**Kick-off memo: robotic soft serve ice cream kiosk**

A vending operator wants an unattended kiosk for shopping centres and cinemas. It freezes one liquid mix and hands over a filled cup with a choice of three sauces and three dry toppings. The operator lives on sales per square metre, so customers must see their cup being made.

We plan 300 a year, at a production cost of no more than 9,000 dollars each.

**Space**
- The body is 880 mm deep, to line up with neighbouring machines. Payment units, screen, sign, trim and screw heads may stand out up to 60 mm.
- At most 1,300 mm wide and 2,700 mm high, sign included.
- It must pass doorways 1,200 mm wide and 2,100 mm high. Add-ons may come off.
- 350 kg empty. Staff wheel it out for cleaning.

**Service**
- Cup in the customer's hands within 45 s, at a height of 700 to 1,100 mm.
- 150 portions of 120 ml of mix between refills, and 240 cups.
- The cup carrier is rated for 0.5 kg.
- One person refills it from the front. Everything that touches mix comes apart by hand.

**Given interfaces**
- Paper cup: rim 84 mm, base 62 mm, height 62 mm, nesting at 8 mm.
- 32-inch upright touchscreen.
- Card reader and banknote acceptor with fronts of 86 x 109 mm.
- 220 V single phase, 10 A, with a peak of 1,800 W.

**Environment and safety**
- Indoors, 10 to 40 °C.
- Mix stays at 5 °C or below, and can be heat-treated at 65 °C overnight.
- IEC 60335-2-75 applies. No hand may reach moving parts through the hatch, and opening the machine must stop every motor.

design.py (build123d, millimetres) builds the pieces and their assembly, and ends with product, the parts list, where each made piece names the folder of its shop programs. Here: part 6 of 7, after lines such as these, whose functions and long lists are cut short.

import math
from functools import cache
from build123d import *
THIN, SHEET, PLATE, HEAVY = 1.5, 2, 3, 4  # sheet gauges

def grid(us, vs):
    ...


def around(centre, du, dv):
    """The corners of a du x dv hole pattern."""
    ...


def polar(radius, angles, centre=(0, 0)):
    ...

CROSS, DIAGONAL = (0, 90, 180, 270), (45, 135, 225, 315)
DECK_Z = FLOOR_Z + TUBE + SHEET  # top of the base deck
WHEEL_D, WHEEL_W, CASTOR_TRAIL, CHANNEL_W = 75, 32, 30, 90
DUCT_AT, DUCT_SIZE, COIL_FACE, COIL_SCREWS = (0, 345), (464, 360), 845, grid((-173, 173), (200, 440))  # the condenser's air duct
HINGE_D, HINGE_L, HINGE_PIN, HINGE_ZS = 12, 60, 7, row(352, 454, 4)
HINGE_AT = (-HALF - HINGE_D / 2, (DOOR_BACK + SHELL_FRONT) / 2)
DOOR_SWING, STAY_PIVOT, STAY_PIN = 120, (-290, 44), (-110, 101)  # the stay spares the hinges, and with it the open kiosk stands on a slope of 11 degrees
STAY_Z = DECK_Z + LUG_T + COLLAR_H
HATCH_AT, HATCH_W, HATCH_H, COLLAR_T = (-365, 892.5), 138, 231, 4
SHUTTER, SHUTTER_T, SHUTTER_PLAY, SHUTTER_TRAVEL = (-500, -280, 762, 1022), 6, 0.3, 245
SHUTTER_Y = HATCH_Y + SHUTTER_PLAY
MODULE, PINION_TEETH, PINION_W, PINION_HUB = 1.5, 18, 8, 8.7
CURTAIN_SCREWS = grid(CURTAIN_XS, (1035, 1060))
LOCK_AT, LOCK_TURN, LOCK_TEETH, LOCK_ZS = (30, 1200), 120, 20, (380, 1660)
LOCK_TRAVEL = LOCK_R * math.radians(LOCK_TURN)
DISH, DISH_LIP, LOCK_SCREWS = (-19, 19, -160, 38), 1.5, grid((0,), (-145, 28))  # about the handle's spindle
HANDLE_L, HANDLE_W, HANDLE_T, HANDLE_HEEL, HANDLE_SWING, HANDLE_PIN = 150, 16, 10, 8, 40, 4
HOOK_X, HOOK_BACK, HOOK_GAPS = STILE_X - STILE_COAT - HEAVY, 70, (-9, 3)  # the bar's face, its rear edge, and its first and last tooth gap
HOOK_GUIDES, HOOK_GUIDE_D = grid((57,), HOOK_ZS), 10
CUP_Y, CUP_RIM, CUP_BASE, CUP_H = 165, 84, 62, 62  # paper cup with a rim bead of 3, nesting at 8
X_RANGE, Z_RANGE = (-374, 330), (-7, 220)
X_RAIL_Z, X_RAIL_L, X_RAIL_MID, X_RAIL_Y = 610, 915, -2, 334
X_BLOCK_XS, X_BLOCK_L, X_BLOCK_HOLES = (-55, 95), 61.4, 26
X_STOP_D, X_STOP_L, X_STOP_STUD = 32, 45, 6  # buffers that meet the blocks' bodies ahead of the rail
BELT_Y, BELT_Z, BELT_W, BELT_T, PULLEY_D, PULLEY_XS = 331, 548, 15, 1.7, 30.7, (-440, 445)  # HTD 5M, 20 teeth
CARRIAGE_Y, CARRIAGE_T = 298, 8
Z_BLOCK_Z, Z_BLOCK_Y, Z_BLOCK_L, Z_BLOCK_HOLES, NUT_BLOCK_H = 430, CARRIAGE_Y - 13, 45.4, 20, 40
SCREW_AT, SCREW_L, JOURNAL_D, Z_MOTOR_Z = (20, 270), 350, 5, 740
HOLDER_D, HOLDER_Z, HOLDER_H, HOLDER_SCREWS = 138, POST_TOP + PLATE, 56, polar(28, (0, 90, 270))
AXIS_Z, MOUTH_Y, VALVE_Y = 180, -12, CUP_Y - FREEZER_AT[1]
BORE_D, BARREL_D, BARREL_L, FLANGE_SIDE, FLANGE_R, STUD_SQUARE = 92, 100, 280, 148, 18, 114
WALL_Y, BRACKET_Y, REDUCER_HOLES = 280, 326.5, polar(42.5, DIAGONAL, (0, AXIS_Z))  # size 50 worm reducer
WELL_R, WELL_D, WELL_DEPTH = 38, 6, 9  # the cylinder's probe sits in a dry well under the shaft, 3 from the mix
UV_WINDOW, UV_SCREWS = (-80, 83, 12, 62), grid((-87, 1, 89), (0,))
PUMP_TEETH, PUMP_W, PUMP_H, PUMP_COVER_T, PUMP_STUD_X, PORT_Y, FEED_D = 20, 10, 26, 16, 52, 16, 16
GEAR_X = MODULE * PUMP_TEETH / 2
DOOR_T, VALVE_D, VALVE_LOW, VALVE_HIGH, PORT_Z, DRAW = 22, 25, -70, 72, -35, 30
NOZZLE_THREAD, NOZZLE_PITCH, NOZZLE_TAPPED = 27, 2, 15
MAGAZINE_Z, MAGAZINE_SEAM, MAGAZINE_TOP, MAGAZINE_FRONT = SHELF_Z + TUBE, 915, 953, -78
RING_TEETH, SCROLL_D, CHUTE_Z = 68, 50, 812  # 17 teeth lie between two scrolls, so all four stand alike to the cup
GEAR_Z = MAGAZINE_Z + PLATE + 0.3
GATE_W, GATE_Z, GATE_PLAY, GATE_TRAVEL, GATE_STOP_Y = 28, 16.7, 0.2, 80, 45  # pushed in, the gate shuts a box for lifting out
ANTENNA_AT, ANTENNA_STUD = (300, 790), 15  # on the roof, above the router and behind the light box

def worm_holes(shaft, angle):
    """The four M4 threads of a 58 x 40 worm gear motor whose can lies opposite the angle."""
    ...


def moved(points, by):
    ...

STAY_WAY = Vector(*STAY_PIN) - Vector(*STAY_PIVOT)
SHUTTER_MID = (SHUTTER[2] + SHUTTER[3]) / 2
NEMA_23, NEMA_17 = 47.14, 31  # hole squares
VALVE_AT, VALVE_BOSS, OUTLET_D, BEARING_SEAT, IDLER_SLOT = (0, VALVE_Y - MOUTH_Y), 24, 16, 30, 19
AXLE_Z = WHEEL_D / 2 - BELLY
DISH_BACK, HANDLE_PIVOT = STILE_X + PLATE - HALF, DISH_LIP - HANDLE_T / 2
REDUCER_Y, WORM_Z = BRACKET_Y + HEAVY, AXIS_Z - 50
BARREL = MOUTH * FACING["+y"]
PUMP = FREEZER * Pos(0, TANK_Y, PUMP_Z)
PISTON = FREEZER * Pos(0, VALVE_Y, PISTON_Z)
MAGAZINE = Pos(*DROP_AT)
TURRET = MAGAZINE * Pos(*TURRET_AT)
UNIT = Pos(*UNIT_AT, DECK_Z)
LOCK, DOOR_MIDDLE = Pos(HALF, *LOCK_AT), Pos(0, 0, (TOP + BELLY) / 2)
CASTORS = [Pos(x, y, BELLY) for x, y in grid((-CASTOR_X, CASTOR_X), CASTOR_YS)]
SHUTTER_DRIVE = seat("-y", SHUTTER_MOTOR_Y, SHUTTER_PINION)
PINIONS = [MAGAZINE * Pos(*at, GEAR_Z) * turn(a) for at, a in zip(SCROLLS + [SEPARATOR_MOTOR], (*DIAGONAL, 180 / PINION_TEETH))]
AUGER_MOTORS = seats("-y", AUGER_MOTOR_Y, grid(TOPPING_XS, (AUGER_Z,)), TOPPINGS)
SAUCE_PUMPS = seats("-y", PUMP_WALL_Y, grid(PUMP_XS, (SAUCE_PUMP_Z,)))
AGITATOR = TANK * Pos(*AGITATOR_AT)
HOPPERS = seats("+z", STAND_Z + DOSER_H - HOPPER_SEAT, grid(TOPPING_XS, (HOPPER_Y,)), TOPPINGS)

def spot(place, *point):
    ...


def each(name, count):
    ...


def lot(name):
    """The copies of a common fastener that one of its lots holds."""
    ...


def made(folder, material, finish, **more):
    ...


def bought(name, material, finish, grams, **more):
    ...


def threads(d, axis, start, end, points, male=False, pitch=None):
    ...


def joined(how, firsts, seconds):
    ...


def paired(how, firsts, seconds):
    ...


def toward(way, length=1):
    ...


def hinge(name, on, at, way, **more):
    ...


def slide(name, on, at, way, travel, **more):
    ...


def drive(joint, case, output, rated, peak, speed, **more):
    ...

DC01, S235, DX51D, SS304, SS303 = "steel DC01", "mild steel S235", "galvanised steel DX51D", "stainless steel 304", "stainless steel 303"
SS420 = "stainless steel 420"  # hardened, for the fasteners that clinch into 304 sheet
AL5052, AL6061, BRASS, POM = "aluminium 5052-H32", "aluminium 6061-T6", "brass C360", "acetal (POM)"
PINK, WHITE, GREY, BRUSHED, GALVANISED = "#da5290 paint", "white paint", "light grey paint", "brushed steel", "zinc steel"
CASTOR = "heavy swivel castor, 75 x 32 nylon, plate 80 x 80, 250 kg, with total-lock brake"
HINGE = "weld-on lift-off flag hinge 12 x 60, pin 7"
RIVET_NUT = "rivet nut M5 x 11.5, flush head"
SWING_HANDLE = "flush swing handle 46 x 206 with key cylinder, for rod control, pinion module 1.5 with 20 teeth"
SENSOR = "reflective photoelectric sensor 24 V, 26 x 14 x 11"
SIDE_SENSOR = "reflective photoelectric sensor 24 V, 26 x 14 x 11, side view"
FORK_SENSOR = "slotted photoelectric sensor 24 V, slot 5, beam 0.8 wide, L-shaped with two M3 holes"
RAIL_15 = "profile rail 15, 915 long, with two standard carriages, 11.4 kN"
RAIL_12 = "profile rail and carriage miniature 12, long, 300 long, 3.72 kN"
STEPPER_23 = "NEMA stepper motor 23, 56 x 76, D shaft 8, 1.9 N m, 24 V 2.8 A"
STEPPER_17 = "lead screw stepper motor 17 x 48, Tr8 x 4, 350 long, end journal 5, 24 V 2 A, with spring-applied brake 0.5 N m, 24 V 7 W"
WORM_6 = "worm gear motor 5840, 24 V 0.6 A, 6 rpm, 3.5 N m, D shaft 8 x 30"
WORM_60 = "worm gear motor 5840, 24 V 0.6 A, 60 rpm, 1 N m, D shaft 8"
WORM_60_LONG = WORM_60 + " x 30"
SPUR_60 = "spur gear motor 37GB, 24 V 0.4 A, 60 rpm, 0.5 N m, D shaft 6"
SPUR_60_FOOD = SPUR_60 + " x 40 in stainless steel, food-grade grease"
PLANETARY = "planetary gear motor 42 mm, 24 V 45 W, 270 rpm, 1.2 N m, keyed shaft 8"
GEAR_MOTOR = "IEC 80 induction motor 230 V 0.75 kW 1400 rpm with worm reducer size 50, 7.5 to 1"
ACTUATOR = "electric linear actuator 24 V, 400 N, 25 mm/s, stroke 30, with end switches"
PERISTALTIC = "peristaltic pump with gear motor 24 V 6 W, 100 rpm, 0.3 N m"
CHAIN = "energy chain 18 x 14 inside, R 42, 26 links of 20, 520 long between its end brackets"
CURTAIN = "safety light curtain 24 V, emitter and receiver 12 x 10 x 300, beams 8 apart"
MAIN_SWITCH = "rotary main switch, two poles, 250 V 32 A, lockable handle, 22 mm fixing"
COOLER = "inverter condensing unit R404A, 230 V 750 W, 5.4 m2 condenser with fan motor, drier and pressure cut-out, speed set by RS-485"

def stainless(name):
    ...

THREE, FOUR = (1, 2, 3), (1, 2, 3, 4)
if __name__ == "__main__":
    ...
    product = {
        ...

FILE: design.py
        "pieces": {
            # cabinet
            "Floor pan": made("floor_pan", DC01, PINK),
            "Roof": made("roof", DC01, PINK),
            "Left wall": made("left_wall", DC01, PINK),
            "Right wall": made("right_wall", DC01, PINK),
            "Front flange": made("front_flange", DC01, PINK),
            "Back wall": made("back_wall", DC01, PINK),
            "Bulkhead wing": made("bulkhead_wing", DC01, GREY),
            "Splash wall": made("splash_wall", DC01, GREY),
            "Splash wall grommet": bought("rubber grommet for a hole of 50, panel 1", "rubber", "black rubber", 5),
            "Wall stud": {"bought": "STUD M5x12"},
            "Castor channel": made("castor_channel", S235, GREY),
            "Cross tube": made("cross_tube", S235, GREY),
            "Base deck": made("base_deck", DC01, GREY),
            "Front post": made("front_post", S235, GREY),
            "Rear post": made("rear_post", S235, GREY),
            "Shelf rail": made("shelf_rail", S235, GREY),
            "Shelf bearer": made("shelf_bearer", S235, GREY),
            "Shelf": made("shelf", DC01, GREY),
            "Magazine riser": made("magazine_riser", S235, GREY),
            "Stand cheek": made("stand_cheek", DC01, GREY),
            "Stand top": made("stand_top", DC01, GREY),
            "Switch bracket": made("switch_bracket", DC01, GREY),
            "Steady plate": made("steady_plate", DC01, GREY),
            "Lock post": made("lock_post", S235, GREY),
            "Lock pin": made("lock_pin", S235, GREY),
            "Post tie": made("post_tie", DC01, GREY),
            "Deck lug": made("stay_lug", S235, GREY),
            "Castor nut": bought("hexagon weld nut DIN 929 M8", "mild steel S235", "steel", 6, threads=threads(8, "z", 0, 6.5, [(0, 0)])),
            "Hinge pin half": bought(HINGE, "mild steel S235", "black paint", 48),
            "Plate stud": {"bought": "STUD M5x12"},
            "Shelf grommet": bought("rubber grommet for a hole of 50", "rubber", "black rubber", 5),
            "Post nut": bought(RIVET_NUT, "zinc steel", "zinc steel", 2, threads=threads(5, "z", -4, -11.5, [(0, 0)])),
            "Riser nut": bought(RIVET_NUT, "zinc steel", "zinc steel", 2, threads=threads(5, "z", -4, -11.5, [(0, 0)])),
            "Castor plate": bought(CASTOR, "zinc steel", "zinc steel", 260),
            "Castor fork": bought(CASTOR, "zinc steel", "#d8d6d6 paint", 380),
            "Castor wheel": bought(CASTOR, "PA6", "black plastic", 170),
            "Castor bolt": stainless("ISO4017 M8x16"),
            "Rear cover": made("rear_cover", DC01, PINK),
            "Cover screw": stainless("ISO7380 M5x8"),
            "Insect screen": bought("framed insect mesh 450 x 330, mesh 1.2", "stainless steel 304", "steel", 250),
            "Outlet screen": bought("framed insect mesh 784 x 192, mesh 1.2", "stainless steel 304", "steel", 290),
            "Mesh stud": {"bought": "STUD M4x10"},
            "Mesh nut": {"bought": "ISO4032 M4"},
            "Cover earth stud": {"bought": "STUD M5x12"},
            "Cover earth tag": bought("ring terminal M5, 2.5 mm2", "copper", "tin", 1),
            "Cover earth nut": {"bought": "ISO4032 M5"},
            "Bulkhead": made("bulkhead", SS304, BRUSHED),
            "Bulkhead grommet": bought("rubber grommet for a hole of 24", "rubber", "black rubber", 2),
            "Infill panel": made("infill_panel", SS304, BRUSHED),
            "Tray shelf": made("tray_shelf", SS304, BRUSHED),
            "Drip tray": made("drip_tray", SS304, BRUSHED),
            "Tray end": made("tray_end", SS304, BRUSHED),
            "Chain trough": made("chain_trough", SS304, BRUSHED),
            "Fixed chain end": bought(CHAIN + ", fixed end", "PA6", "black plastic", 4),
            "Fixed end screw": stainless("ISO7380 M3x6"),
            "Door seal": bought("soft self-adhesive EPDM foam seal strip 14 x 6", "foam", "light grey plastic", 90),
            "Door switch": bought("coded magnetic safety switch 24 V, two channels", "PA6", "red plastic", 40),
            "Switch screw": stainless("ISO4762 M4x16"),
            # door
            "Door skin": made("door_skin", DC01, "black paint"),
            "Door rim": made("door_rim", DC01, WHITE),
            "Lock rim": made("lock_rim", DC01, WHITE),
            "Door stiffener": made("door_stiffener", S235, "black paint"),
            "Door flange": made("door_flange", DC01, WHITE),
            "Anti-lift lug": made("anti_lift_lug", S235, "black paint"),
            "Stiffener nut": bought(RIVET_NUT, "zinc steel", "zinc steel", 2, threads=threads(5, "z", -4, -11.5, [(0, 0)])),
            "Lock stile": made("lock_stile", DC01, "black paint"),
            "Lock body": bought(SWING_HANDLE, "zinc", "black paint", 330, threads=threads(5, "x", DISH_BACK, DISH_BACK + 11, LOCK_SCREWS)),
            "Lock pinion": bought(SWING_HANDLE, "steel", "zinc steel", 95),
            "Lock handle": bought(SWING_HANDLE, "zinc", "black paint", 150),
            "Lock bar": made("lock_bar", SS304, BRUSHED),
            "Bar sleeve": bought("steel spacer sleeve 10 x 6.4 x 4.8", "zinc steel", "zinc steel", 2),
            "Bar wave washer": {"bought": "DIN137 M10"},
            "Bar washer": bought("large washer ISO 7093 M6, 18 x 1.6", "zinc steel", "zinc steel", 3),
            "Hatch frame": made("hatch_frame", DC01, "black paint"),
            "Magnet bracket": made("switch_bracket", DC01, "black paint"),
            "Door lug": made("stay_lug", S235, "black paint"),
            "Door stay": made("door_stay", S235, "zinc steel"),
            "Stay sleeve": bought("steel spacer sleeve 13 x 8.4 x 5.5", "zinc steel", "zinc steel", 3),
            "Stay washer": {"bought": "ISO7089 M8"},
            "Stay screw": stainless("ISO4762 M8x16"),
            "Stay collar": bought("steel spacer sleeve 20 x 8.4 x 5", "zinc steel", "zinc steel", 10),
            "Deck pin screw": stainless("ISO4762 M8x20"),
            "Hinge socket half": bought(HINGE, "mild steel S235", "black paint", 36),
            "Acceptor stud": {"bought": "STUD M4x12"},
            "Door earth stud": {"bought": "STUD M5x12"},
            "Door earth tag": bought("ring terminal M5, 2.5 mm2", "copper", "tin", 1),
            "Door earth nut": {"bought": "ISO4032 M5"},
            "Main fascia": made("main_fascia", AL5052, PINK),
            "Side fascia": made("side_fascia", AL5052, PINK),
            "Screen bezel": made("screen_bezel", "acrylic", "white plastic"),
            "Window rim": made("window_rim", "acrylic", "white plastic"),
            "Window tape": made("window_tape", "foam", "black rubber"),
            "Tall tape": made("tall_tape", "foam", "black rubber"),
            "Window pane": bought("toughened glass 5 mm, U shape 433 x 406", "glass", "clear", 1940),
            "Tall pane": bought("toughened glass 5 mm, 158 x 1014", "glass", "clear", 2000),
            "Touchscreen": bought("32-inch open-frame touch monitor 24 V 45 W", "glass", "#2b2d2b plastic", 9500),
            "Card reader": bought("cashless card reader, MDB, 24 V 5 W", "PC", "black plastic", 300, threads=threads(4, "y", 0, -10, around((0, 0), 60, 80))),
            "Bill acceptor": bought("bill acceptor with stacker, MDB, 24 V 10 W", "ABS", "black plastic", 1250),
            "Acceptor bezel": bought("bezel 86 x 109 for a bill acceptor", "PC", "black plastic", 90),
            "Acceptor nut": {"bought": "ISO4032 M4"},
            "Service bracket": made("service_bracket", DX51D, GALVANISED),
            "Service screen": bought("7-inch service touch panel 24 V 6 W", "ABS", "light grey plastic", 600, threads=threads(4, "y", 0, 5.5, around((0, 0), 150, 150))),
            "Computer": bought("fanless Android computer 24 V 12 W, RS-232 and MDB", "aluminium", "black paint", 700, threads=threads(4, "y", 0, -8, around((0, 0), 75, 75))),
            "Stop button": bought("emergency stop button 22 mm, latching, two break contacts, 24 V", "PA6", "red plastic", 45, threads=threads(22, "z", 0, -12, [(0, 0)], True, 1)),
            "Service key": bought("key switch 22 mm, sell and service, two channels, 24 V", "PA6", "chrome", 50, threads=threads(22, "z", 0, -12, [(0, 0)], True, 1)),
            "Run button": bought("hold-to-run push button 22 mm, two channels, 24 V", "PA6", "green plastic", 35, threads=threads(22, "z", 0, -12, [(0, 0)], True, 1)),
            "Control nut": bought("lock nut M22 x 1", "PA6", "black plastic", 2, threads=threads(22, "z", 0, 4, [(0, 0)], pitch=1)),
            "Door magnet": bought("coded actuator for a magnetic safety switch", "PA6", "red plastic", 30),
            "Magnet screw": stainless("ISO4762 M4x16"),
            # pickup shutter
            "Hatch collar": made("hatch_collar", "acrylic", "#c23a7c plastic"),
            "Shutter": made("shutter", "PC", "#cf4487 plastic"),
            "Shutter guide": made("shutter_guide", POM, "white plastic"),
            "Shutter rack": made("shutter_rack", POM, "white plastic"),
            "Rack screw": stainless("ISO7380 M3x14"),
            "Shutter bracket": made("shutter_bracket", SS304, BRUSHED),
            "Shutter motor": bought(WORM_60, "zinc", "zinc steel", 390, threads=threads(4, "z", 0, -6, worm_holes((0, 0), 0))),
            "Shutter motor shaft": bought(WORM_60, "steel", "steel", 19),
            "Shutter pinion": made("pinion", BRASS, "brass"),
            "Shutter set screw": stainless("ISO4026 M4x6"),
            "Shutter stop": bought("rubber buffer 10 x 8, M4 stud", "rubber", "black rubber", 3, threads=threads(4, "z", 0, -6, [(0, 0)], True)),
            "Hatch sensor": bought(SIDE_SENSOR, "PC", "black plastic", 12),
            "Shutter switch": bought("coded RFID safety switch 24 V, two channels, 26 x 14 x 11", "PC", "red plastic", 14),
            "Shutter tag": bought("coded RFID tag 12 x 6 for a safety switch", "PC", "red plastic", 1),
            "Light curtain": bought(CURTAIN, "aluminium", "black paint", 70, threads=threads(3, "y", 0, -7, [(0, z) for x, z in CURTAIN_SCREWS[:2]])),
            "Curtain screw": stainless("ISO7380 M3x8"),
            "Cell wall": made("cell_wall", SS304, BRUSHED),
            "Cell floor": made("cell_floor", SS304, BRUSHED),
            "Cell roof": made("cell_roof", SS304, BRUSHED),
            "Cell bracket": made("cell_bracket", SS304, BRUSHED),
            # light box
            "Plinth": made("plinth", DC01, WHITE),
            "Plinth nut": {"bought": "CLINCH M6"},
            "Roof grommet": bought("rubber grommet for a hole of 20, panel 4.5", "rubber", "black rubber", 2),
            "Box wrap": made("box_wrap", DC01, WHITE),
            "Box front": made("box_front", DC01, WHITE),
            "Box rib": made("box_rib", DC01, WHITE),
            "Box back": made("box_back", DC01, WHITE),
            "Box grommet": bought("rubber grommet for a hole of 20", "rubber", "black rubber", 2),
            "Diffuser": made("diffuser", "acrylic", "#d2ffc4 plastic"),
            "LED panel": bought("LED backlight panel 24 V 12 W", "aluminium", "white paint", 220),
            "Sign": made("sign", "acrylic", "#f0629b plastic"),
            "Neon figure": made("neon_figure", "acrylic", "#f4f6cc plastic"),
            "Neon dash": made("neon_dash", "acrylic", "#f4f6cc plastic"),
            "Neon dot": made("neon_dot", "acrylic", "#f4f6cc plastic"),
            "Sign standoff": bought("aluminium spacer 16 x 5.3 x 12", "aluminium", "aluminium", 6),
            "Sign screw": stainless("ISO7380 M5x25"),
            # X axis
            "X base": made("x_base", AL6061, "aluminium"),
            "X base screw": stainless("ISO4762 M5x20"),
            "Rail bar": made("rail_bar", AL6061, "aluminium"),
            "X rail": bought(RAIL_15, "bearing steel", "ground steel", 1330),
            "X block": bought(RAIL_15, "bearing steel", "ground steel", 180, threads=threads(4, "z", 28, 23, around((0, 0), X_BLOCK_HOLES, X_BLOCK_HOLES))),
            "X rail screw": stainless("ISO4762 M4x35"),
            "X stop": bought("stopper pin 32 x 45, steel with an 8 mm polyurethane tyre of 70 Shore A, M6 stud with thread lock", "steel", "black plastic", 105, threads=threads(6, "z", 0, -X_STOP_STUD, [(0, 0)], True)),
            "X sensor": bought(SENSOR, "PC", "black plastic", 12),
            "X motor plate": made("x_motor_plate", SS304, BRUSHED),
            "Motor plate screw": stainless("ISO4762 M5x12"),
            "X motor": bought(STEPPER_23, "steel", "black paint", 1040),
            "X motor shaft": bought(STEPPER_23, "steel", "ground steel", 36),
            "X motor screw": stainless("ISO4762 M5x10"),
            "X pulley": bought("timing pulley HTD 5M, 20 teeth, 15 mm belt, bore 8", "aluminium", "aluminium", 42, threads=threads(4, "x", 4, 11.5, [(0, -14)])),
            "Pulley set screw": stainless("ISO4026 M4x8"),
            "Idler axle": made("idler_axle", SS303, "steel"),
            "X idler": bought("idler pulley HTD 5M, 20 teeth, on two ball bearings, bore 10", "aluminium", "aluminium", 45),
            "Idler washer": bought("shim ring DIN 988 6 x 12 x 0.5", "stainless steel 304", "steel", 0.3),
            "Idler screw": stainless("ISO7380 M6x40"),
            "X belt": bought("timing belt HTD 5M, 15 wide, endless, 1870 long", "rubber", "black rubber", 110, flexible=True),
            "Belt cover": made("belt_cover", SS304, BRUSHED),
            # carriage and lift
            "Carriage plate": made("carriage_plate", AL6061, "aluminium"),
            "X block screw": stainless("ISO4762 M4x12"),
            "Carriage grommet": bought("rubber grommet for a hole of 30, panel 8", "rubber", "black rubber", 5),
            "Belt clamp": made("belt_clamp", AL6061, "aluminium"),
            "Clamp jaw": made("clamp_jaw", AL6061, "aluminium"),
            "Jaw screw": stainless("ISO4762 M4x16"),
            "Moving chain end": bought(CHAIN + ", moving end", "PA6", "black plastic", 11),
            "Z rail": bought(RAIL_12, "bearing steel", "ground steel", 195),
            "Z block": bought(RAIL_12, "bearing steel", "ground steel", 54, threads=threads(3, "z", 13, 9.5, around((0, 0), Z_BLOCK_HOLES, Z_BLOCK_HOLES))),
            "Lift bracket": made("lift_bracket", SS304, BRUSHED),
            "Z motor": bought(STEPPER_17, "steel", "black paint", 364, threads=threads(3, "z", 0, -4.5, around((0, 0), NEMA_17, NEMA_17))),
            "Z brake": bought(STEPPER_17, "steel", "black paint", 190),
            "Lead screw": bought(STEPPER_17, "stainless steel 304", "steel", 130, threads=threads(8, "z", 3, SCREW_L - 10, [(0, 0)], True, 2)),
            "Lead nut": bought(STEPPER_17, "brass", "brass", 14, threads=threads(8, "z", 3.5, -11.5, [(0, 0)], pitch=2)),
            "Z motor screw": stainless("ISO4762 M3x6"),
            "Screw foot": made("screw_foot", AL6061, "aluminium"),
            "Foot bearing outer ring": {"bought": "BEARING 625"},
            "Foot bearing inner ring": {"bought": "BEARING 625"},
            "Z stop": bought("stop bush 10 x 4.3 x 12, steel with a 1 mm polyurethane tyre", "steel", "black plastic", 4),
            "Z stop screw": stainless("ISO4762 M4x20"),
            "Z sensor": bought(SIDE_SENSOR, "PC", "black plastic", 12),
            "Nut block": made("nut_block", AL6061, "aluminium"),
            "Holder post": made("holder_post", SS304, "polished steel"),
            "Post cheek": made("post_cheek", SS304, "polished steel"),
            "Holder seat": made("holder_seat", SS304, "polished steel"),
            "Cup holder": made("cup_holder", POM, "#38383a plastic"),
            "Holder screw": stainless("ISO7380 M4x12"),
            "Cup sensor": bought("diffuse photoelectric sensor M12, 24 V", "brass", "nickel", 25, threads=threads(12, "z", 3, -30, [(0, 0)], True, 1)),

            "Sensor nut": {"bought": "ISO4035 M12x1"},
            "Right cover": made("right_cover", SS304, "polished steel"),
            "Left cover": made("left_cover", SS304, BRUSHED),
            "Motor hood": made("motor_hood", SS304, BRUSHED),
            # freezer
            "Freezer base": made("freezer_base", SS304, BRUSHED),
            "Freezer front": made("freezer_front", SS304, BRUSHED),
            "Freezer back": made("freezer_back", SS304, BRUSHED),
            "Reducer bracket": made("reducer_bracket", SS304, BRUSHED),
            "Freezer top": made("freezer_top", SS304, BRUSHED),
            "Cylinder wall": made("cylinder_wall", SS304, BRUSHED),
            "Reducer tie": made("reducer_tie", SS304, BRUSHED),
            "Freezer side": made("freezer_side", SS304, BRUSHED),
            "Front rib": made("front_rib", SS304, BRUSHED),
            "UV lamp": bought("shielded UV-C LED lamp 24 V 8 W, quartz window", "aluminium", "#4a4c4e paint", 320, threads=threads(4, "y", SHEET, 12, UV_SCREWS)),
            "Lamp screw": {"bought": "ISO7380 M4x8", "finish": "blackened steel"},
            "Beater reducer": bought(GEAR_MOTOR, "aluminium", "#3d6f9e paint", 3000, threads=threads(8, "y", REDUCER_Y, REDUCER_Y + 14, REDUCER_HOLES)),
            "Beater motor": bought(GEAR_MOTOR, "aluminium", "grey paint", 9500),
            "Reducer output": bought(GEAR_MOTOR, "steel", "steel", 550),
            "Reducer screw": stainless("ISO4017 M8x16"),
            "Drive coupling": made("drive_coupling", SS303, "steel"),
            "Coupling key": bought("parallel key DIN 6885 A 8 x 7 x 40", "steel C45", "steel", 17),
            "Coupling washer": bought("shaft end washer 34 x 8.4 x 3", "zinc steel", "zinc steel", 20),
            "Coupling screw": stainless("ISO4762 M8x16"),
            "Cylinder": made("cylinder", SS304, "steel"),
            "Cylinder flange": made("cylinder_flange", SS304, "steel", threads=threads(8, "z", 0, -MOUTH_Y, around((0, 0), STUD_SQUARE, STUD_SQUARE))),
            "Cylinder end": made("cylinder_end", SS304, "steel"),
            "Cylinder circlip": bought("shaft circlip DIN 471 50 x 2, groove 47 x 2.15, stainless", "stainless spring steel 301", "steel", 10),
            "Cylinder probe": bought("NTC screw-in probe 10 k, M6, -40 to 125 deg C, set in heat paste", "stainless steel 304", "steel", 10, threads=threads(WELL_D, "z", 0, -6, [(0, 0)], True)),
            "Evaporator": made("evaporator", "copper", "copper"),
            "Cylinder jacket": bought("two-part polyurethane insulating foam resin, 25 mm", "foam", "black rubber", 160),
            "Flange screw": stainless("ISO4762 M5x10"),
            "Rear bush": bought("plain bush 20 x 23 x 15, food grade", "acetal (POM)", "white plastic", 4),
            "Rear seal": bought("pressure shaft seal 20 x 35 x 7, form BABSL, 10 bar, food-grade FKM", "rubber FKM", "black rubber", 9),
            "Beater shaft": made("beater_shaft", SS304, "steel"),
            "Beater ring": made("beater_ring", SS304, "steel"),
            "Beater helix": made("beater_helix", SS304, "steel"),
            "Scraper pin": bought("grooved pin ISO 8740 5 x 16", "stainless steel 304", "steel", 2),
            "Scraper": made("scraper", POM, "white plastic"),
            "End pusher": made("end_pusher", POM, "white plastic"),
            "Pusher pin": bought("grooved pin ISO 8740 5 x 14", "stainless steel 304", "steel", 2),
            "Beater idler": made("beater_idler", SS304, "steel"),
            "Freezer door": made("freezer_door", POM, "white plastic", threads=threads(NOZZLE_THREAD, "z", VALVE_LOW, VALVE_LOW + NOZZLE_TAPPED, [VALVE_AT], pitch=NOZZLE_PITCH)),
            "Door O-ring": {"bought": "ORING 103x3", "material": "silicone"},
            "Door stud": {"bought": "ROD M8x50", "material": SS304},
            "Door knob": bought("star knob 40, M8 bush", "PA6", "black plastic", 28, threads=threads(8, "z", 0, 20, [(0, 0)])),
            "Draw piston": made("draw_piston", SS304, "steel"),
            "Piston O-ring": {"bought": "ORING 20x3", "material": "silicone"},
            "Star nozzle": made("star_nozzle", "PP", "white plastic", threads=threads(NOZZLE_THREAD, "z", 3, 12, [(0, 0)], True, NOZZLE_PITCH)),
            "Draw actuator": bought(ACTUATOR, "aluminium", "aluminium", 620),
            "Actuator rod": bought(ACTUATOR, "stainless steel 304", "steel", 110),
            "Piston pin": bought("grooved clevis pin 6 x 30", "stainless steel 304", "steel", 8),
            "Piston clip": bought("silicone keeper washer 11 x 4.8 x 2, pushed on and pulled off by hand", "silicone", "white rubber", 0.2),
            "Actuator cheek": made("actuator_cheek", SS304, BRUSHED),
            "Cheek screw": stainless("ISO7380 M5x8"),
            "Actuator bolt": stainless("ISO4762 M6x30"),
            "Actuator nut": {"bought": "ISO7040 M6"},
            "Sensor spacer": bought("aluminium spacer 6 x 3.2 x 14", "aluminium", "aluminium", 1),
            "Freezer door sensor": bought(SIDE_SENSOR, "PC", "black plastic", 12),
            "Sauce bracket": made("sauce_bracket", SS304, BRUSHED),
            "Sauce nozzle": made("sauce_nozzle", SS304, "steel"),
            # tank and mix pump
            "Mix tank": made("mix_tank", SS304, "polished steel"),
            "Tank coil": made("tank_coil", "copper", "copper"),
            "Wall coil": made("wall_coil", "copper", "copper"),
            "Tank jacket": bought("two-part polyurethane insulating foam resin, 20 mm", "foam", "black rubber", 320),
            "Temperature probe": bought("NTC immersion probe 10 k, M12, 175 long", "stainless steel 304", "steel", 70, threads=threads(12, "z", 3, -16, [(0, 0)], True, 1)),
            "Feed socket": made("feed_socket", SS304, "steel"),
            "Feed tube": made("feed_tube", SS304, "steel"),
            "Check valve": bought("flanged duckbill check valve for a bore of 12, food grade", "silicone", "white rubber", 2),
            "Tank lid": made("tank_lid", SS304, "polished steel"),
            "Rear lid": made("rear_lid", SS304, "polished steel"),
            "Lid knob": bought("mushroom knob 25, M5 bush", "PA6", "black plastic", 9, threads=threads(5, "z", 0, 12, [(0, 0)])),
            "Lid knob screw": stainless("ISO7380 M5x10"),
            "Pump bridge": made("pump_bridge", SS304, "polished steel"),
            "Bridge screw": bought("knurled thumb screw DIN 464 M5 x 10", "stainless steel 304", "steel", 15, threads=threads(5, "z", 0, -10, [(0, 0)], True)),
            "Agitator stud": {"bought": "STUD M4x16", "material": SS420},
            "Agitator housing": made("agitator_housing", POM, "white plastic"),
            "Agitator seal": bought("rotary shaft seal 6 x 16 x 7, type A, food-grade FKM with a stainless spring", "rubber FKM", "black rubber", 2),
            "Agitator O-ring": {"bought": "ORING 21x1.5", "material": "silicone"},
            "Agitator nut": {"bought": "DIN466 M4", "material": SS304},
            "Agitator motor": bought(SPUR_60_FOOD, "steel", "zinc steel", 158, threads=threads(3, "z", 0, -5, polar(15.5, (0, 180), (0, -7)))),
            "Agitator motor shaft": bought(SPUR_60_FOOD, "stainless steel 304", "steel", 12),
            "Agitator shaft": made("agitator_shaft", SS304, "steel"),
            "Agitator paddle": made("agitator_paddle", SS304, "steel"),
            "Agitator screw": bought("knurled thumb screw DIN 464 M4 x 6", "stainless steel 304", "steel", 8, threads=threads(4, "z", 0, -6, [(0, 0)], True)),
            "Pump motor": bought(PLANETARY, "steel", "nickel", 720, threads=threads(4, "z", 0, -8, polar(17.5, DIAGONAL))),
            "Pump motor shaft": bought(PLANETARY, "stainless steel 304", "steel", 46),
            "Pump body": made("pump_body", SS304, "steel", threads=threads(6, "z", 0, 14, grid((-PUMP_STUD_X, PUMP_STUD_X), (0,)))),
            "Pump screw": stainless("ISO4762 M5x10"),
            "Pump seal": bought("pressure shaft seal 8 x 22 x 7, form BABSL, 10 bar, food-grade FKM", "rubber FKM", "black rubber", 4),
            "Seal retainer": bought("spacer ring 27 x 12 x 5, food grade", "acetal (POM)", "white plastic", 3),
            "Pump dowel": {"bought": "ISO2338 5x12", "material": SS304},
            "Pump key": bought("parallel key DIN 6885 A 2 x 2 x 8", "stainless steel 304", "steel", 0.2),
            "Air jet": bought("screw-in air jet M4, bore 0.35", "stainless steel 304", "steel", 2, threads=threads(4, "z", 0, -6, [(0, 0)], True)),
            "Relief valve": bought("hygienic relief valve 1.5 bar, M8", "stainless steel 304", "steel", 16, threads=threads(8, "z", 0, -8, [(0, 0)], True)),
            "Idler pin": {"bought": "ISO2338 8x20", "material": SS304},
            "Pump drive gear": made("pump_drive_gear", POM, "#a8917a plastic"),
            "Pump idler gear": made("pump_idler_gear", POM, "#a8917a plastic"),
            "Pump O-ring": {"bought": "ORING 71x2.5", "material": "silicone"},
            "Pump stud": {"bought": "ROD M6x40", "material": SS304},
            "Pump cover": made("pump_cover", SS304, "steel"),
            "Pump nut": {"bought": "DIN466 M6", "material": SS304},
            "Suction tube": made("suction_tube", SS304, "steel"),
            "Feed O-ring": {"bought": "ORING 13.5x1.5", "material": "silicone"},
            "Level probe": bought("conductive level probe M12, 24 V", "stainless steel 304", "steel", 70, threads=threads(12, "z", 3, -16, [(0, 0)], True, 1)),
            # refrigeration
            "Condenser": bought(COOLER, "aluminium", "#7c8084 paint", 13300, threads=threads(4, "y", 210, 200, moved(COIL_SCREWS, (0, -DECK_Z)))),
            "Compressor": bought(COOLER, "steel", "black paint", 15500),
            "Condenser fan": bought(COOLER, "aluminium", "aluminium", 152),
            "Solenoid valve": bought("refrigerant solenoid valve 1/4 inch, 24 V 8 W", "brass", "brass", 260),
            "Expansion valve": bought("thermostatic expansion valve R404A, solder ends, with orifice and bulb", "brass", "brass", 190),
            "Hot gas valve": bought("refrigerant solenoid valve 1/4 inch, 24 V 8 W", "brass", "brass", 260),
            "Air duct": made("air_duct", DX51D, GALVANISED),
            # cup magazine
            "Magazine tray": made("magazine_tray", SS304, BRUSHED),
            "Cup chute": made("cup_chute", SS304, BRUSHED),
            "Magazine top": made("magazine_top", SS304, BRUSHED),
            "Magazine screw": stainless("ISO4762 M5x16"),
            "Pillar": made("pillar", AL6061, "aluminium"),
            "Pillar screw": stainless("ISO7380 M5x10"),
            "Separator motor": bought(WORM_60_LONG, "zinc", "zinc steel", 390, threads=threads(4, "z", 0, -6, worm_holes((0, 0), 0))),
            "Separator motor shaft": bought(WORM_60_LONG, "steel", "steel", 22),
            "Turret motor": bought(WORM_6, "zinc", "zinc steel", 390, threads=threads(4, "z", 0, -6, worm_holes((0, 0), 0))),
            "Turret motor shaft": bought(WORM_6, "steel", "steel", 22),
            "Ring gear": made("ring_gear", POM, "white plastic"),
            "Scroll": made("scroll", POM, "white plastic"),
            "Scroll spindle": made("scroll_spindle", SS303, "steel"),
            "Scroll pinion": made("pinion", BRASS, "brass"),
            "Scroll set screw": stainless("ISO4026 M4x6"),
            "Separator set screw": stainless("ISO4026 M4x6"),
            "Index cam": made("index_cam", AL6061, "aluminium"),
            "Separator cam": made("separator_cam", AL6061, "aluminium"),
            "Cam set screw": stainless("ISO4026 M4x6"),
            "Fork sensor": bought(FORK_SENSOR, "PC", "black plastic", 5),
            "Fork spacer": bought("aluminium spacer 6 x 3.2 x 20", "aluminium", "aluminium", 1),
            "Stack sensor": bought(SIDE_SENSOR, "PC", "black plastic", 12),
            "Magazine sensor": bought(SENSOR, "PC", "black plastic", 12),
            "Magazine sensor screw": stainless("ISO4762 M3x14"),
            "Thrust bush": made("thrust_bush", POM, "white plastic"),
            "Turret spindle": made("turret_spindle", AL6061, "aluminium"),
            "Spindle set screw": stainless("ISO4026 M4x6"),
            "Turret disc": made("turret_disc", SS304, "polished steel"),
            "Cup tube": made("cup_tube", SS304, "polished steel"),
            "Steady pin": made("steady_pin", POM, "white plastic"),
            "Steady washer": {"bought": "ISO7089 M5"},
            "Steady screw": stainless("ISO4762 M5x16"),
            "Disc screw": stainless("ISO7380 M4x12"),
            # toppings and sauces
            "Doser block": made("doser_block", POM, "white plastic"),
            "Doser screw": stainless("ISO4762 M5x55"),
            "Auger bracket": made("auger_bracket", SS304, BRUSHED),
            "Auger motor": bought(SPUR_60, "steel", "zinc steel", 158, threads=threads(3, "z", 0, -5, polar(15.5, (0, 180), (0, -7)))),
            "Auger motor shaft": bought(SPUR_60, "steel", "steel", 7),
            "Auger motor screw": stainless("ISO7380 M3x6"),
            "Auger": made("auger", POM, "white plastic"),
            "Auger set screw": stainless("ISO4026 M4x6"),
            "Topping box": made("topping_box", "PP", "#e9edef plastic"),
            "Topping gate": made("topping_gate", SS304, BRUSHED),
            "Gate screw": stainless("ISO7380 M3x4"),
            "Topping lid": made("topping_lid", "PP", "white plastic"),
            "Chute back": made("chute_back", SS304, BRUSHED),
            "Chute slope": made("chute_slope", SS304, BRUSHED),
            "Chute wall": made("chute_wall", SS304, BRUSHED),
            "Chute front": made("chute_front", SS304, BRUSHED),
            "Pump bracket": made("pump_bracket", SS304, BRUSHED),
            "Sauce pump": bought(PERISTALTIC, "PC", "#3f7fc4 plastic", 230),
            "Sauce rotor": bought(PERISTALTIC, "acetal (POM)", "white plastic", 12),
            "Shelf end": made("shelf_end", SS304, BRUSHED),
            "Bottle shelf": made("bottle_shelf", SS304, BRUSHED),
            "Wall nut": {"bought": "ISO4032 M5"},
            "Bottle rack": made("bottle_rack", SS304, BRUSHED),
            "Sauce bottle": bought("sauce bottle 1.4 l with dip tube cap", "PP", "#e9edef plastic", 90),
            # electrics
            "Electrical plate": made("electrical_plate", DX51D, GALVANISED),
            "Plate nut": {"bought": "ISO4032 M5"},
            "Earth tag": bought("ring terminal M5, 2.5 mm2", "copper", "tin", 1),
            "Mains inlet": bought("mains inlet, installation connector 250 V 20 A with earth, M20 panel mount", "PA6 V0", "black plastic", 40, threads=threads(20, "z", 0, -14, [(0, 0)], True, 1.5)),
            "Inlet nut": bought("lock nut M20 x 1.5", "PA6 V0", "black plastic", 3, threads=threads(20, "z", 0, 6, [(0, 0)], pitch=1.5)),
            "DIN rail": bought("DIN rail 35 x 7.5, 460 long", "zinc steel", "zinc steel", 150),
            "Line breaker": bought("miniature circuit breaker 230 V C16, 1 pole and neutral", "PC V0", "white plastic", 110),
            "Breaker": bought("residual current breaker 230 V 32 A 30 mA", "PC V0", "white plastic", 200),
            "Contactor": bought("contactor 230 V 12 A, 24 V coil", "PC V0", "dark grey plastic", 330),
            "Safety relay": bought("safety relay 24 V, contacts 16 A", "PC V0", "yellow plastic", 180),
            "Hatch relay": bought("safety relay 24 V, contacts 16 A", "PC V0", "yellow plastic", 180),
            "Terminal row": bought("terminal blocks 4 mm2, 16 ways, with fuses of 10 A, 6.3 A and 4 A", "PC V0", "grey plastic", 170),
            "PLC": bought("PLC 24 V, 24 inputs, 4 analog inputs, 24 transistor outputs of 0.5 A, RS-232 and RS-485", "PC V0", "#4c5158 plastic", 480),
            "Wire duct": bought("slotted wire duct 40 x 40", "PVC", "grey plastic", 200),
            "Power supply": bought("enclosed power supply 24 V 350 W, 14.6 A, 215 x 115 x 30, with power factor correction and fixing brackets", "aluminium", "aluminium", 800),
            "Inverter": bought("frequency inverter 230 V 0.75 kW 4.2 A, with power factor correction and safe torque off", "ABS V0", "dark grey plastic", 1000),
            "Stepper driver": bought("stepper driver 24 V 4.2 A", "aluminium", "black paint", 280),
            "Router": bought("4G router 24 V 4 W", "steel", "black paint", 240),
            "Antenna": bought("4G puck antenna 46 x 15, sealed, M12 stud, with 0.5 m of coaxial lead and SMA plug", "ABS", "black plastic", 45, threads=threads(12, "z", 0, -ANTENNA_STUD, [(0, 0)], True, 1)),
            "Board standoff": {"bought": "STANDOFF M3x12"},
            "Output board": made("output_board", "FR4", "green"),
            "Board screw": stainless("ISO7380 M3x6"),
            "Main switch": bought(MAIN_SWITCH, "PA6 V0", "black plastic", 120, threads=threads(22, "z", 0, 12, [(0, 0)], True, 1)),
            "Main switch handle": bought(MAIN_SWITCH, "PA6 V0", "red plastic", 45, threads=threads(22, "z", 0, 12.5, [(0, 0)], pitch=1)),
            "Electrical cover": made("electrical_cover", DX51D, GALVANISED),
            # common fasteners
            "Clinch nut M3": {"bought": "CLINCH M3", "material": SS420},
            "Clinch nut M4": {"bought": "CLINCH M4", "material": SS420},
            "Clinch nut M5": {"bought": "CLINCH M5", "material": SS420},
            "Button screw M4x6": stainless("ISO7380 M4x6"),
            "Button screw M4x8": stainless("ISO7380 M4x8"),
            "Button screw M4x10": stainless("ISO7380 M4x10"),
            "Button screw M4x16": stainless("ISO7380 M4x16"),
            "Button screw M5x12": stainless("ISO7380 M5x12"),
            "Cap screw M3x10": stainless("ISO4762 M3x10"),
            "Cap screw M3x16": stainless("ISO4762 M3x16"),
            "Cap screw M3x30": stainless("ISO4762 M3x30"),
            "Cap screw M5x8": stainless("ISO4762 M5x8"),
            "Cap screw M6x10": stainless("ISO4762 M6x10"),
        },
        "bodies": {
            "frame": ["Floor pan-1"],
            "door": ["Door skin-1", "Door rim-1", "Lock rim-1", *each("Door stiffener", 2), *each("Stiffener nut", 8), "Lock stile-1", "Hatch frame-1", *each("Hinge socket half", 4), *each("Acceptor stud", 4), "Main fascia-1", "Side fascia-1",
                     "Door earth stud-1", "Door earth tag-1", "Door earth nut-1", *lot("guide nuts"), *lot("hatch sensor nuts"), "Magnet bracket-1", *lot("magnet nuts"), *each("Magnet screw", 2),
                     "Door lug-1", "Stay sleeve-1", "Stay washer-1", "Stay screw-1", "Door flange-1", *each("Anti-lift lug", 2), "Stop button-1", "Service key-1", "Run button-1", *each("Control nut", 3),
                     *each("Light curtain", 2), *each("Curtain screw", 4), "Lock body-1", *lot("lock screws"), *each("Bar sleeve", 3), *each("Bar wave washer", 3), *each("Bar washer", 3), *lot("bar screws"),
                     "Screen bezel-1", "Window rim-1", "Window tape-1", "Tall tape-1", "Window pane-1", "Tall pane-1", "Touchscreen-1", *lot("screen screws"), "Card reader-1",
                     *lot("reader screws"), "Bill acceptor-1", "Acceptor bezel-1", *each("Acceptor nut", 4), "Service bracket-1", *lot("service bracket screws"), "Service screen-1",
                     *lot("service screen screws"), "Computer-1", *lot("computer screws"), "Door magnet-1", "Hatch collar-1", *each("Shutter guide", 2), *lot("guide screws"), "Shutter bracket-1",
                     *lot("shutter bracket screws"), "Shutter motor-1", *lot("shutter motor screws"), *each("Shutter stop", 2), "Hatch sensor-1", "Shutter switch-1", *lot("hatch sensor screws")],
            "stay": ["Door stay-1"],
            "lock": ["Lock pinion-1"],
            "lock handle": ["Lock handle-1"],
            "lock bar": ["Lock bar-1"],
            "shutter": ["Shutter-1", "Shutter tag-1", "Shutter rack-1", *each("Rack screw", 3)],
            "shutter pinion": ["Shutter motor shaft-1", "Shutter pinion-1", "Shutter set screw-1"],
            "x": [*each("X block", 2), "Carriage plate-1", *each("X block screw", 8), "Belt clamp-1", *lot("clamp screws"), "Clamp jaw-1", *each("Jaw screw", 2), "Z rail-1", *lot("z rail screws"), "Lift bracket-1",
                  *lot("lift bracket screws"), "Z motor-1", "Z brake-1", *each("Z motor screw", 4), "Screw foot-1", *lot("foot screws"), "Foot bearing outer ring-1", "Z stop-1", *each("Z sensor", 2), *lot("z sensor screws"),
                  "Z stop screw-1", "Carriage grommet-1", "Moving chain end-1", *lot("moving end screws"), "Right cover-1", "Left cover-1", "Motor hood-1", *lot("right cover screws"), *lot("left cover screws"), *lot("hood screws")],
            "x pulley": ["X motor shaft-1", "X pulley-1", "Pulley set screw-1"],
            "x idler": ["X idler-1"],
            "z": ["Z block-1", "Nut block-1", *lot("z block screws"), "Lead nut-1", *lot("lead nut screws"), "Holder post-1", "Post cheek-1", "Holder seat-1", *lot("left post screws"), *lot("right post screws"),
                  "Cup holder-1", *each("Holder screw", 3), "Cup sensor-1", "Sensor nut-1"],
            "z screw": ["Lead screw-1", "Foot bearing inner ring-1"],
            "beater": ["Reducer output-1", "Drive coupling-1", "Coupling key-1", "Coupling washer-1", "Coupling screw-1", "Beater shaft-1", *each("Beater ring", 3), *each("Beater helix", 2),
                       *each("Scraper pin", 6), *each("Scraper", 3), "End pusher-1", "Pusher pin-1"],
            "draw valve": ["Draw piston-1", *each("Piston O-ring", 2), "Actuator rod-1", "Piston pin-1", "Piston clip-1"],
            "mix pump": ["Pump motor shaft-1", "Pump key-1", "Pump drive gear-1"],
            "pump idler": ["Pump idler gear-1"],
            "agitator": ["Agitator motor shaft-1", "Agitator shaft-1", "Agitator paddle-1", "Agitator screw-1"],
            "fan": ["Condenser fan-1"],
            "turret": ["Turret motor shaft-1", "Index cam-1", "Cam set screw-1", "Turret spindle-1", "Spindle set screw-1", *each("Turret disc", 2), *each("Cup tube", 4), *lot("disc nuts"), *each("Disc screw", 4)],
            "separator": ["Separator motor shaft-1", "Scroll pinion-5", "Separator set screw-1", "Separator cam-1", "Cam set screw-2"],
            "ring gear": ["Ring gear-1"],
            **{f"scroll {i}": [f"Scroll-{i}", f"Scroll spindle-{i}", f"Scroll pinion-{i}", f"Scroll set screw-{i}"] for i in FOUR},
            **{f"topping {i}": [f"Auger-{i}", f"Auger motor shaft-{i}", f"Auger set screw-{i}"] for i in THREE},
            **{f"sauce {i}": [f"Sauce rotor-{i}"] for i in THREE},
            **{f"gate {i}": [f"Topping gate-{i}", f"Gate screw-{i}"] for i in THREE},
            **{f"castor {i}": [f"Castor fork-{i}"] for i in FOUR},
            **{f"wheel {i}": [f"Castor wheel-{i}"] for i in FOUR},
        },
        # Screws on the carrier, the drives and the stay, and all set screws, are set with medium threadlocker.
        "joins": [
            # cabinet: MIG stitch welds
            *joined("weld", ["Floor pan-1", "Base deck-1"], [*each("Castor channel", 2), *each("Cross tube", 3)]),
            *joined("weld", ["Base deck-1"], [*each("Front post", 2), *each("Rear post", 2)]),
            *joined("weld", ["Shelf rail-1"], [*each("Front post", 2), *each("Shelf bearer", 2)]),
            *joined("weld", ["Shelf rail-2"], [*each("Rear post", 2), *each("Shelf bearer", 2)]),
            *joined("weld", ["Shelf-1"], [*each("Shelf rail", 2), *each("Magazine riser", 2), *each("Stand cheek", 2), "Left wall-1", "Right wall-1"]),
            *joined("weld", ["Stand top-1"], [*each("Stand cheek", 2)]),
            # the shell's outer seams are welded through, and dressed to R0.5 by hand before coating
            *joined("weld", ["Floor pan-1", "Roof-1", "Front flange-1", "Back wall-1"], ["Left wall-1", "Right wall-1"]),
            *joined("weld", ["Floor pan-1", "Roof-1"], ["Front flange-1", "Back wall-1"]),
            *joined("weld", ["Left wall-1"], [*each("Hinge pin half", 4)]),
            *joined("weld", ["Splash wall-1"], ["Left wall-1", "Right wall-1", "Roof-1", "Back wall-1"]),  # its seams are sealed after coating
            *paired("weld", [*each("Bulkhead wing", 2)], ["Right wall-1", "Left wall-1"]),
            *joined("press", ["Splash wall-1"], lot("splash wall nuts")), *joined("press", ["Left wall-1"], [*each("Wall stud", 4)]), *joined("press", ["Chain trough-1"], lot("trough nuts")),
            *joined("weld", ["Right wall-1"], ["Switch bracket-1", "Steady plate-1"]), ["Deck lug-1", "Base deck-1", "weld"],
            *joined("weld", ["Lock post-1"], ["Right wall-1", "Front flange-1", "Post tie-1", *each("Lock pin", 3)]), *joined("weld", ["Post tie-1"], ["Right wall-1", "Shelf-1"]),
            *paired("weld", [*each("Castor nut", 16)], ["Castor channel-1"] * 8 + ["Castor channel-2"] * 8),
            *joined("press", ["Stand top-1"], [*lot("doser nuts"), *lot("stand nuts")]), *joined("press", ["Switch bracket-1"], lot("switch nuts")),
            *joined("press", ["Steady plate-1"], lot("steady nuts")), *joined("press", ["Bulkhead-1"], lot("bulkhead nuts")),
            *joined("press", ["Rear cover-1"], [*each("Mesh stud", 10), "Cover earth stud-1"]),
            *joined("press", ["Back wall-1"], [*each("Plate stud", 5), *lot("cover nuts")]),
            *joined("press", ["Base deck-1"], lot("deck nuts")), *joined("press", ["Shelf-1"], [*lot("shelf nuts"), *lot("small shelf nuts")]),
            *paired("crimp", [*each("Post nut", 8)], [f"Front post-{i}" for i in (1, 1, 2, 2) * 2]), *paired("crimp", [*each("Riser nut", 4)], [*each("Magazine riser", 2)] * 2),
            ["Door seal-1", "Front flange-1", "glue"],
            *joined("weld", ["Drip tray-1"], [*each("Tray end", 2)]), ["Drip tray-1", "Tray shelf-1", "rests"],
            # door: welded, coated, then faced with structural bonding tape; its seams and both edges of its rim are dressed to R0.5 by hand
            *joined("weld", ["Door skin-1"], ["Door rim-1", "Lock rim-1", *each("Door stiffener", 2), "Lock stile-1", "Hatch frame-1", "Door lug-1"]), ["Door lug-1", "Door stiffener-1", "weld"],
            *joined("weld", ["Lock rim-1"], ["Door rim-1", "Magnet bracket-1"]),
            *joined("press", ["Hatch frame-1"], [*lot("guide nuts"), *lot("hatch sensor nuts")]), *joined("press", ["Magnet bracket-1"], lot("magnet nuts")),
            *joined("weld", ["Door rim-1"], [*each("Hinge socket half", 4)]),
            *joined("weld", ["Door flange-1"], ["Door rim-1", "Lock rim-1", "Lock stile-1"]), *paired("weld", [*each("Anti-lift lug", 2)], [*each("Door stiffener", 2)]),
            *joined("weld", ["Cell wall-1"], ["Cell floor-1", "Cell roof-1", "Cell bracket-1"]), ["Shutter tag-1", "Shutter-1", "glue"],
            *joined("press", ["Door skin-1"], [*each("Acceptor stud", 4), "Door earth stud-1"]),
            *paired("crimp", [*each("Stiffener nut", 8)], ["Door stiffener-1"] * 4 + ["Door stiffener-2"] * 4),
            *joined("glue", ["Door skin-1"], ["Main fascia-1", "Side fascia-1", "Window tape-1", "Tall tape-1", "Hatch collar-1"]),
            *joined("glue", ["Main fascia-1"], ["Screen bezel-1", "Window rim-1"]),
            ["Window pane-1", "Window tape-1", "glue"], ["Tall pane-1", "Tall tape-1", "glue"],
            ["Acceptor bezel-1", "Bill acceptor-1", "press"],  # its four pegs take screws from inside the acceptor
            # light box
            *joined("weld", ["Box wrap-1"], ["Plinth-1", "Box front-1", *each("Box rib", 2)]),
            *joined("press", ["Plinth-1"], [*each("Plinth nut", 4)]), *paired("press", lot("rib nuts"), ["Box rib-1"] * 2 + ["Box rib-2"] * 2),
            ["Diffuser-1", "Box front-1", "glue"], ["LED panel-1", "Box back-1", "glue"], *joined("glue", ["Neon figure-1", *each("Neon dash", 2), "Neon dot-1"], ["Sign-1"]),
            # carrier
            *joined("weld", ["Holder post-1", "Post cheek-1"], ["Holder seat-1"]), ["Post cheek-1", "Holder post-1", "weld"],
            ["Foot bearing outer ring-1", "Screw foot-1", "press"], ["Foot bearing inner ring-1", "Lead screw-1", "press"],
            # freezer: TIG welds
            *joined("weld", ["Freezer base-1"], ["Freezer front-1", "Freezer back-1", "Cylinder wall-1", "Reducer bracket-1"]),
            *joined("weld", [*each("Reducer tie", 2)], ["Freezer base-1", "Cylinder wall-1", "Reducer bracket-1"]),
            *joined("weld", ["Freezer top-1"], ["Freezer front-1", "Freezer back-1"]),
            *joined("weld", ["Freezer front-1"], [*each("Front rib", 2)]),
            *joined("press", ["Freezer front-1"], [*lot("front nuts"), *lot("sauce bracket nuts"), *lot("door sensor nuts")]), *joined("press", ["Freezer top-1"], lot("top nuts")),
            *paired("press", [*lot("left side nuts"), *lot("right side nuts")], (["Freezer front-1"] * 3 + ["Freezer back-1"] * 3) * 2),
            *joined("weld", ["Cylinder-1"], ["Cylinder flange-1", "Cylinder end-1", "Feed socket-1"]),
            ["Feed socket-1", "Mix tank-1", "weld"], ["Evaporator-1", "Cylinder-1", "solder"], *joined("solder", ["Tank coil-1", "Wall coil-1"], ["Mix tank-1"]),
            ["Cylinder jacket-1", "Cylinder-1", "glue"], ["Tank jacket-1", "Mix tank-1", "glue"],  # poured foam sticks by itself
            ["Agitator paddle-1", "Agitator shaft-1", "weld"], ["Check valve-1", "Feed tube-1", "press"],
            *joined("press", ["Cylinder end-1"], ["Rear bush-1", "Rear seal-1"]), ["Cylinder circlip-1", "Cylinder end-1", "snap"],
            *joined("press", ["Pump bridge-1"], [*each("Agitator stud", 2)]), ["Agitator seal-1", "Agitator housing-1", "press"],
            *joined("weld", [*each("Beater helix", 2)], ["Beater shaft-1", *each("Beater ring", 3)]),
            *paired("press", [*each("Scraper pin", 6)], ["Beater ring-1", "Beater ring-2", "Beater ring-2", "Beater ring-3", "Beater ring-3", "Beater shaft-1"]),
            ["Pusher pin-1", "Beater ring-1", "press"], ["Piston clip-1", "Piston pin-1", "snap"],
            *joined("weld", ["Sauce bracket-1"], [*each("Sauce nozzle", 3)]),
            *joined("press", ["Pump body-1"], ["Pump seal-1", "Idler pin-1", *each("Pump dowel", 2)]), ["Suction tube-1", "Pump cover-1", "weld"],
            *joined("rests", ["Tank lid-1", "Rear lid-1"], ["Mix tank-1"]),
            *paired("solder", [*each("Expansion valve", 2)], [*each("Solenoid valve", 2)]),
            *joined("solder", [*each("Solenoid valve", 2), *each("Hot gas valve", 2)], ["Condenser-1"]),  # torch-brazed, as are all refrigerant lines
            # magazine, toppings, sauces
            ["Cup chute-1", "Magazine tray-1", "weld"], ["Thrust bush-1", "Magazine top-1", "press"], *paired("overmould", each("Scroll", 4), each("Scroll spindle", 4)),
            *joined("weld", [*each("Turret disc", 2)], [*each("Cup tube", 4)]), *joined("press", ["Turret disc-1"], lot("disc nuts")),
            *joined("press", ["Pump bracket-1"], lot("sauce pump nuts")),
            *joined("weld", ["Chute back-1", "Chute front-1"], ["Chute slope-1", "Chute wall-1"]),
            *joined("rests", [*each("Topping box", 3)], ["Doser block-1"]), *paired("rests", [*each("Topping lid", 3)], [*each("Topping box", 3)]),
            ["Bottle shelf-1", "Shelf end-1", "weld"], *joined("press", ["Bottle shelf-1"], lot("bottle shelf nuts")), *joined("rests", [*each("Sauce bottle", 3)], ["Bottle shelf-1"]),
            # electrics
            *joined("snap", ["Line breaker-1", "Breaker-1", "Contactor-1", "Safety relay-1", "Terminal row-1", "PLC-1", "Hatch relay-1"], ["DIN rail-1"]),
            *joined("press", [*each("Board standoff", 6), *lot("unit nuts")], ["Electrical plate-1"]),
        ],
        "joints": [
            slide("x", "frame", [0, X_RAIL_Y, X_RAIL_Z], "+x", X_RANGE),
            slide("z", "x", [0, CARRIAGE_Y, Z_BLOCK_Z], "+z", Z_RANGE),
            hinge("x pulley", "frame", [PULLEY_XS[0], BELT_Y, BELT_Z], "+y"),
            hinge("x idler", "frame", [PULLEY_XS[1], BELT_Y, BELT_Z], "+y"),
            hinge("z screw", "x", [*SCREW_AT, Z_MOTOR_Z], "+z"),
            hinge("beater", "frame", spot(BARREL, 0, 0, BARREL_L), "+y"),
            slide("draw valve", "frame", spot(PISTON, 0, 0, 50), "+z", (0, DRAW)),
            hinge("mix pump", "frame", spot(PUMP, -GEAR_X, 0, 5), "+z"),
            hinge("pump idler", "frame", spot(PUMP, GEAR_X, 0, 5), "+z"),
            hinge("agitator", "frame", spot(AGITATOR, 0, 0, 0), "+z"),
            hinge("fan", "frame", spot(UNIT, 0, 40, 175), "+y"),
            hinge("turret", "frame", spot(TURRET, 0, 0, MAGAZINE_TOP), "+z"),
            hinge("separator", "frame", spot(PINIONS[-1], 0, 0, 0), "+z"),
            hinge("ring gear", "frame", spot(MAGAZINE, 0, 0, GEAR_Z), "+z"),
            *[hinge(f"scroll {i}", "frame", spot(at, 0, 0, 0), "+z") for i, at in zip(FOUR, PINIONS)],
            *[hinge(f"topping {i}", "frame", spot(at, 0, 0, 0), "+y") for i, at in zip(THREE, AUGER_MOTORS)],
            *[hinge(f"sauce {i}", "frame", spot(at, 0, 0, 0), "+y") for i, at in zip(THREE, SAUCE_PUMPS)],
            *[slide(f"gate {i}", "frame", spot(at, 0, 0, GATE_Z), "+y", (0, GATE_TRAVEL)) for i, at in zip(THREE, HOPPERS)],
            hinge("door", "frame", [*HINGE_AT, HINGE_ZS[0]], "-z", range=[0, DOOR_SWING], after={"lock handle": HANDLE_SWING, "lock": LOCK_TURN}, lifts_off=True, holds_by=["Lock bar-1", "Lock pin-2"]),
            hinge("lock", "door", spot(LOCK, 0, 0, 0), "+x", range=[0, LOCK_TURN], after={"lock handle": HANDLE_SWING}, holds_by=["Bar wave washer-2", "Lock bar-1"]),
            hinge("lock handle", "lock", spot(LOCK, HANDLE_PIVOT, 0, 0), "-y", range=[0, HANDLE_SWING], holds_by=["Lock handle-1", "Lock body-1"]),
            slide("lock bar", "door", [HOOK_X, *HOOK_GUIDES[1]], "+z", (0, LOCK_TRAVEL)),
            hinge("stay", "door", [*STAY_PIVOT, STAY_Z], "+z"),
            slide("shutter", "door", [HATCH_AT[0], SHUTTER_Y, SHUTTER_MID], "-z", (0, SHUTTER_TRAVEL)),
            hinge("shutter pinion", "door", spot(SHUTTER_DRIVE, 0, 0, 0), "+y"),
            *[hinge(f"castor {i}", "frame", spot(at, 0, 0, 0), "+z") for i, at in zip(FOUR, CASTORS)],
            *[hinge(f"wheel {i}", f"castor {i}", spot(at, 0, -CASTOR_TRAIL, AXLE_Z), "+x") for i, at in zip(FOUR, CASTORS)],
        ],
        "stops": [
            {"joint": "x", "at": X_RANGE[0], "between": ["X block-1", "X stop-1"]},
            {"joint": "x", "at": X_RANGE[1], "between": ["X block-2", "X stop-2"]},
            {"joint": "z", "at": Z_RANGE[0], "between": ["Z block-1", "Screw foot-1"]},
            {"joint": "z", "at": Z_RANGE[1], "between": ["Nut block-1", "Z stop-1"]},
            {"joint": "shutter", "at": 0, "between": ["Shutter-1", "Shutter stop-2"]},
            {"joint": "shutter", "at": SHUTTER_TRAVEL, "between": ["Shutter-1", "Shutter stop-1"]},
            {"joint": "draw valve", "at": DRAW, "between": ["Actuator rod-1", "Draw actuator-1"]},
            *[{"joint": "lock", "at": at, "between": ["Lock bar-1", "Bar sleeve-2"]} for at in (0, LOCK_TURN)],
            {"joint": "lock handle", "at": 0, "between": ["Lock handle-1", "Lock body-1"]},
            {"joint": "lock handle", "at": HANDLE_SWING, "between": ["Lock handle-1", "Lock pinion-1"]},
            {"joint": "door", "at": DOOR_SWING, "between": ["Door stay-1", "Stay sleeve-2"]},
            *[{"joint": f"gate {i}", "at": at, "between": [f"{piece}-{i}", f"Topping box-{i}"]} for i in THREE for at, piece in ((0, "Gate screw"), (GATE_TRAVEL, "Topping gate"))],
        ],
        "loops": [{"between": ["stay", "frame"], "type": "slot", "at": [*STAY_PIN, STAY_Z], "axis": toward("+z"), "along": list(STAY_WAY.normalized())}],
        "couples": [
            {"follows": "x pulley", "drive": "x", "ratio": 360 / 100, "between": ["X pulley-1", "Belt clamp-1"], "belt": "X belt-1"},
            {"follows": "x idler", "drive": "x pulley", "between": ["X idler-1", "X pulley-1"], "belt": "X belt-1"},
            {"follows": "z screw", "drive": "z", "ratio": -360 / 4, "between": ["Lead screw-1", "Lead nut-1"], "unit": True},
            {"follows": "shutter pinion", "drive": "shutter", "ratio": 360 / (math.pi * MODULE * PINION_TEETH), "between": ["Shutter pinion-1", "Shutter rack-1"]},
            {"follows": "lock bar", "drive": "lock", "ratio": LOCK_TRAVEL / LOCK_TURN, "between": ["Lock bar-1", "Lock pinion-1"]},
            {"follows": "pump idler", "drive": "mix pump", "ratio": -1, "between": ["Pump idler gear-1", "Pump drive gear-1"]},
            {"follows": "ring gear", "drive": "separator", "ratio": -PINION_TEETH / RING_TEETH, "between": ["Ring gear-1", "Scroll pinion-5"]},
            *[{"follows": f"scroll {i}", "drive": "ring gear", "ratio": -RING_TEETH / PINION_TEETH, "between": [f"Scroll pinion-{i}", "Ring gear-1"]} for i in FOUR],
        ],

        # The lift's Tr8 x 4 doesn't lock itself: without current its spring brake of 0.5 N m holds 780 N on the holder.
        # The other brakes are a worm or screw that locks itself, with no coil
        "drives": [
            drive("x", "X motor-1", "X motor shaft-1", 60, 119, 400),
            drive("z", "Z motor-1", "Lead screw-1", 130, 260, 80, brake=True),
            drive("beater", "Beater motor-1", "Reducer output-1", 33, 50, 1120),
            drive("draw valve", "Draw actuator-1", "Actuator rod-1", 400, 500, 25, brake=True),
            drive("mix pump", "Pump motor-1", "Pump motor shaft-1", 1.2, 3, 1620),
            drive("agitator", "Agitator motor-1", "Agitator motor shaft-1", 0.5, 1.2, 360),
            drive("turret", "Turret motor-1", "Turret motor shaft-1", 3.5, 5, 36, brake=True),
            drive("separator", "Separator motor-1", "Separator motor shaft-1", 1, 2, 360, brake=True),
            drive("shutter", "Shutter motor-1", "Shutter motor shaft-1", 45, 49, 85, brake=True),  # the board limits it to 0.4 A
            drive("fan", "Condenser-1", "Condenser fan-1", 0.15, 0.2, 7800),
            *[drive(f"topping {i}", f"Auger motor-{i}", f"Auger motor shaft-{i}", 0.5, 1.2, 360) for i in THREE],
            *[drive(f"sauce {i}", f"Sauce pump-{i}", f"Sauce rotor-{i}", 0.3, 0.6, 600) for i in THREE],
        ],
        "tools": [{"on": "Cup holder-1", "at": [0, CUP_Y, HOLDER_Z + HOLDER_H], "payload_kg": 0.5}],
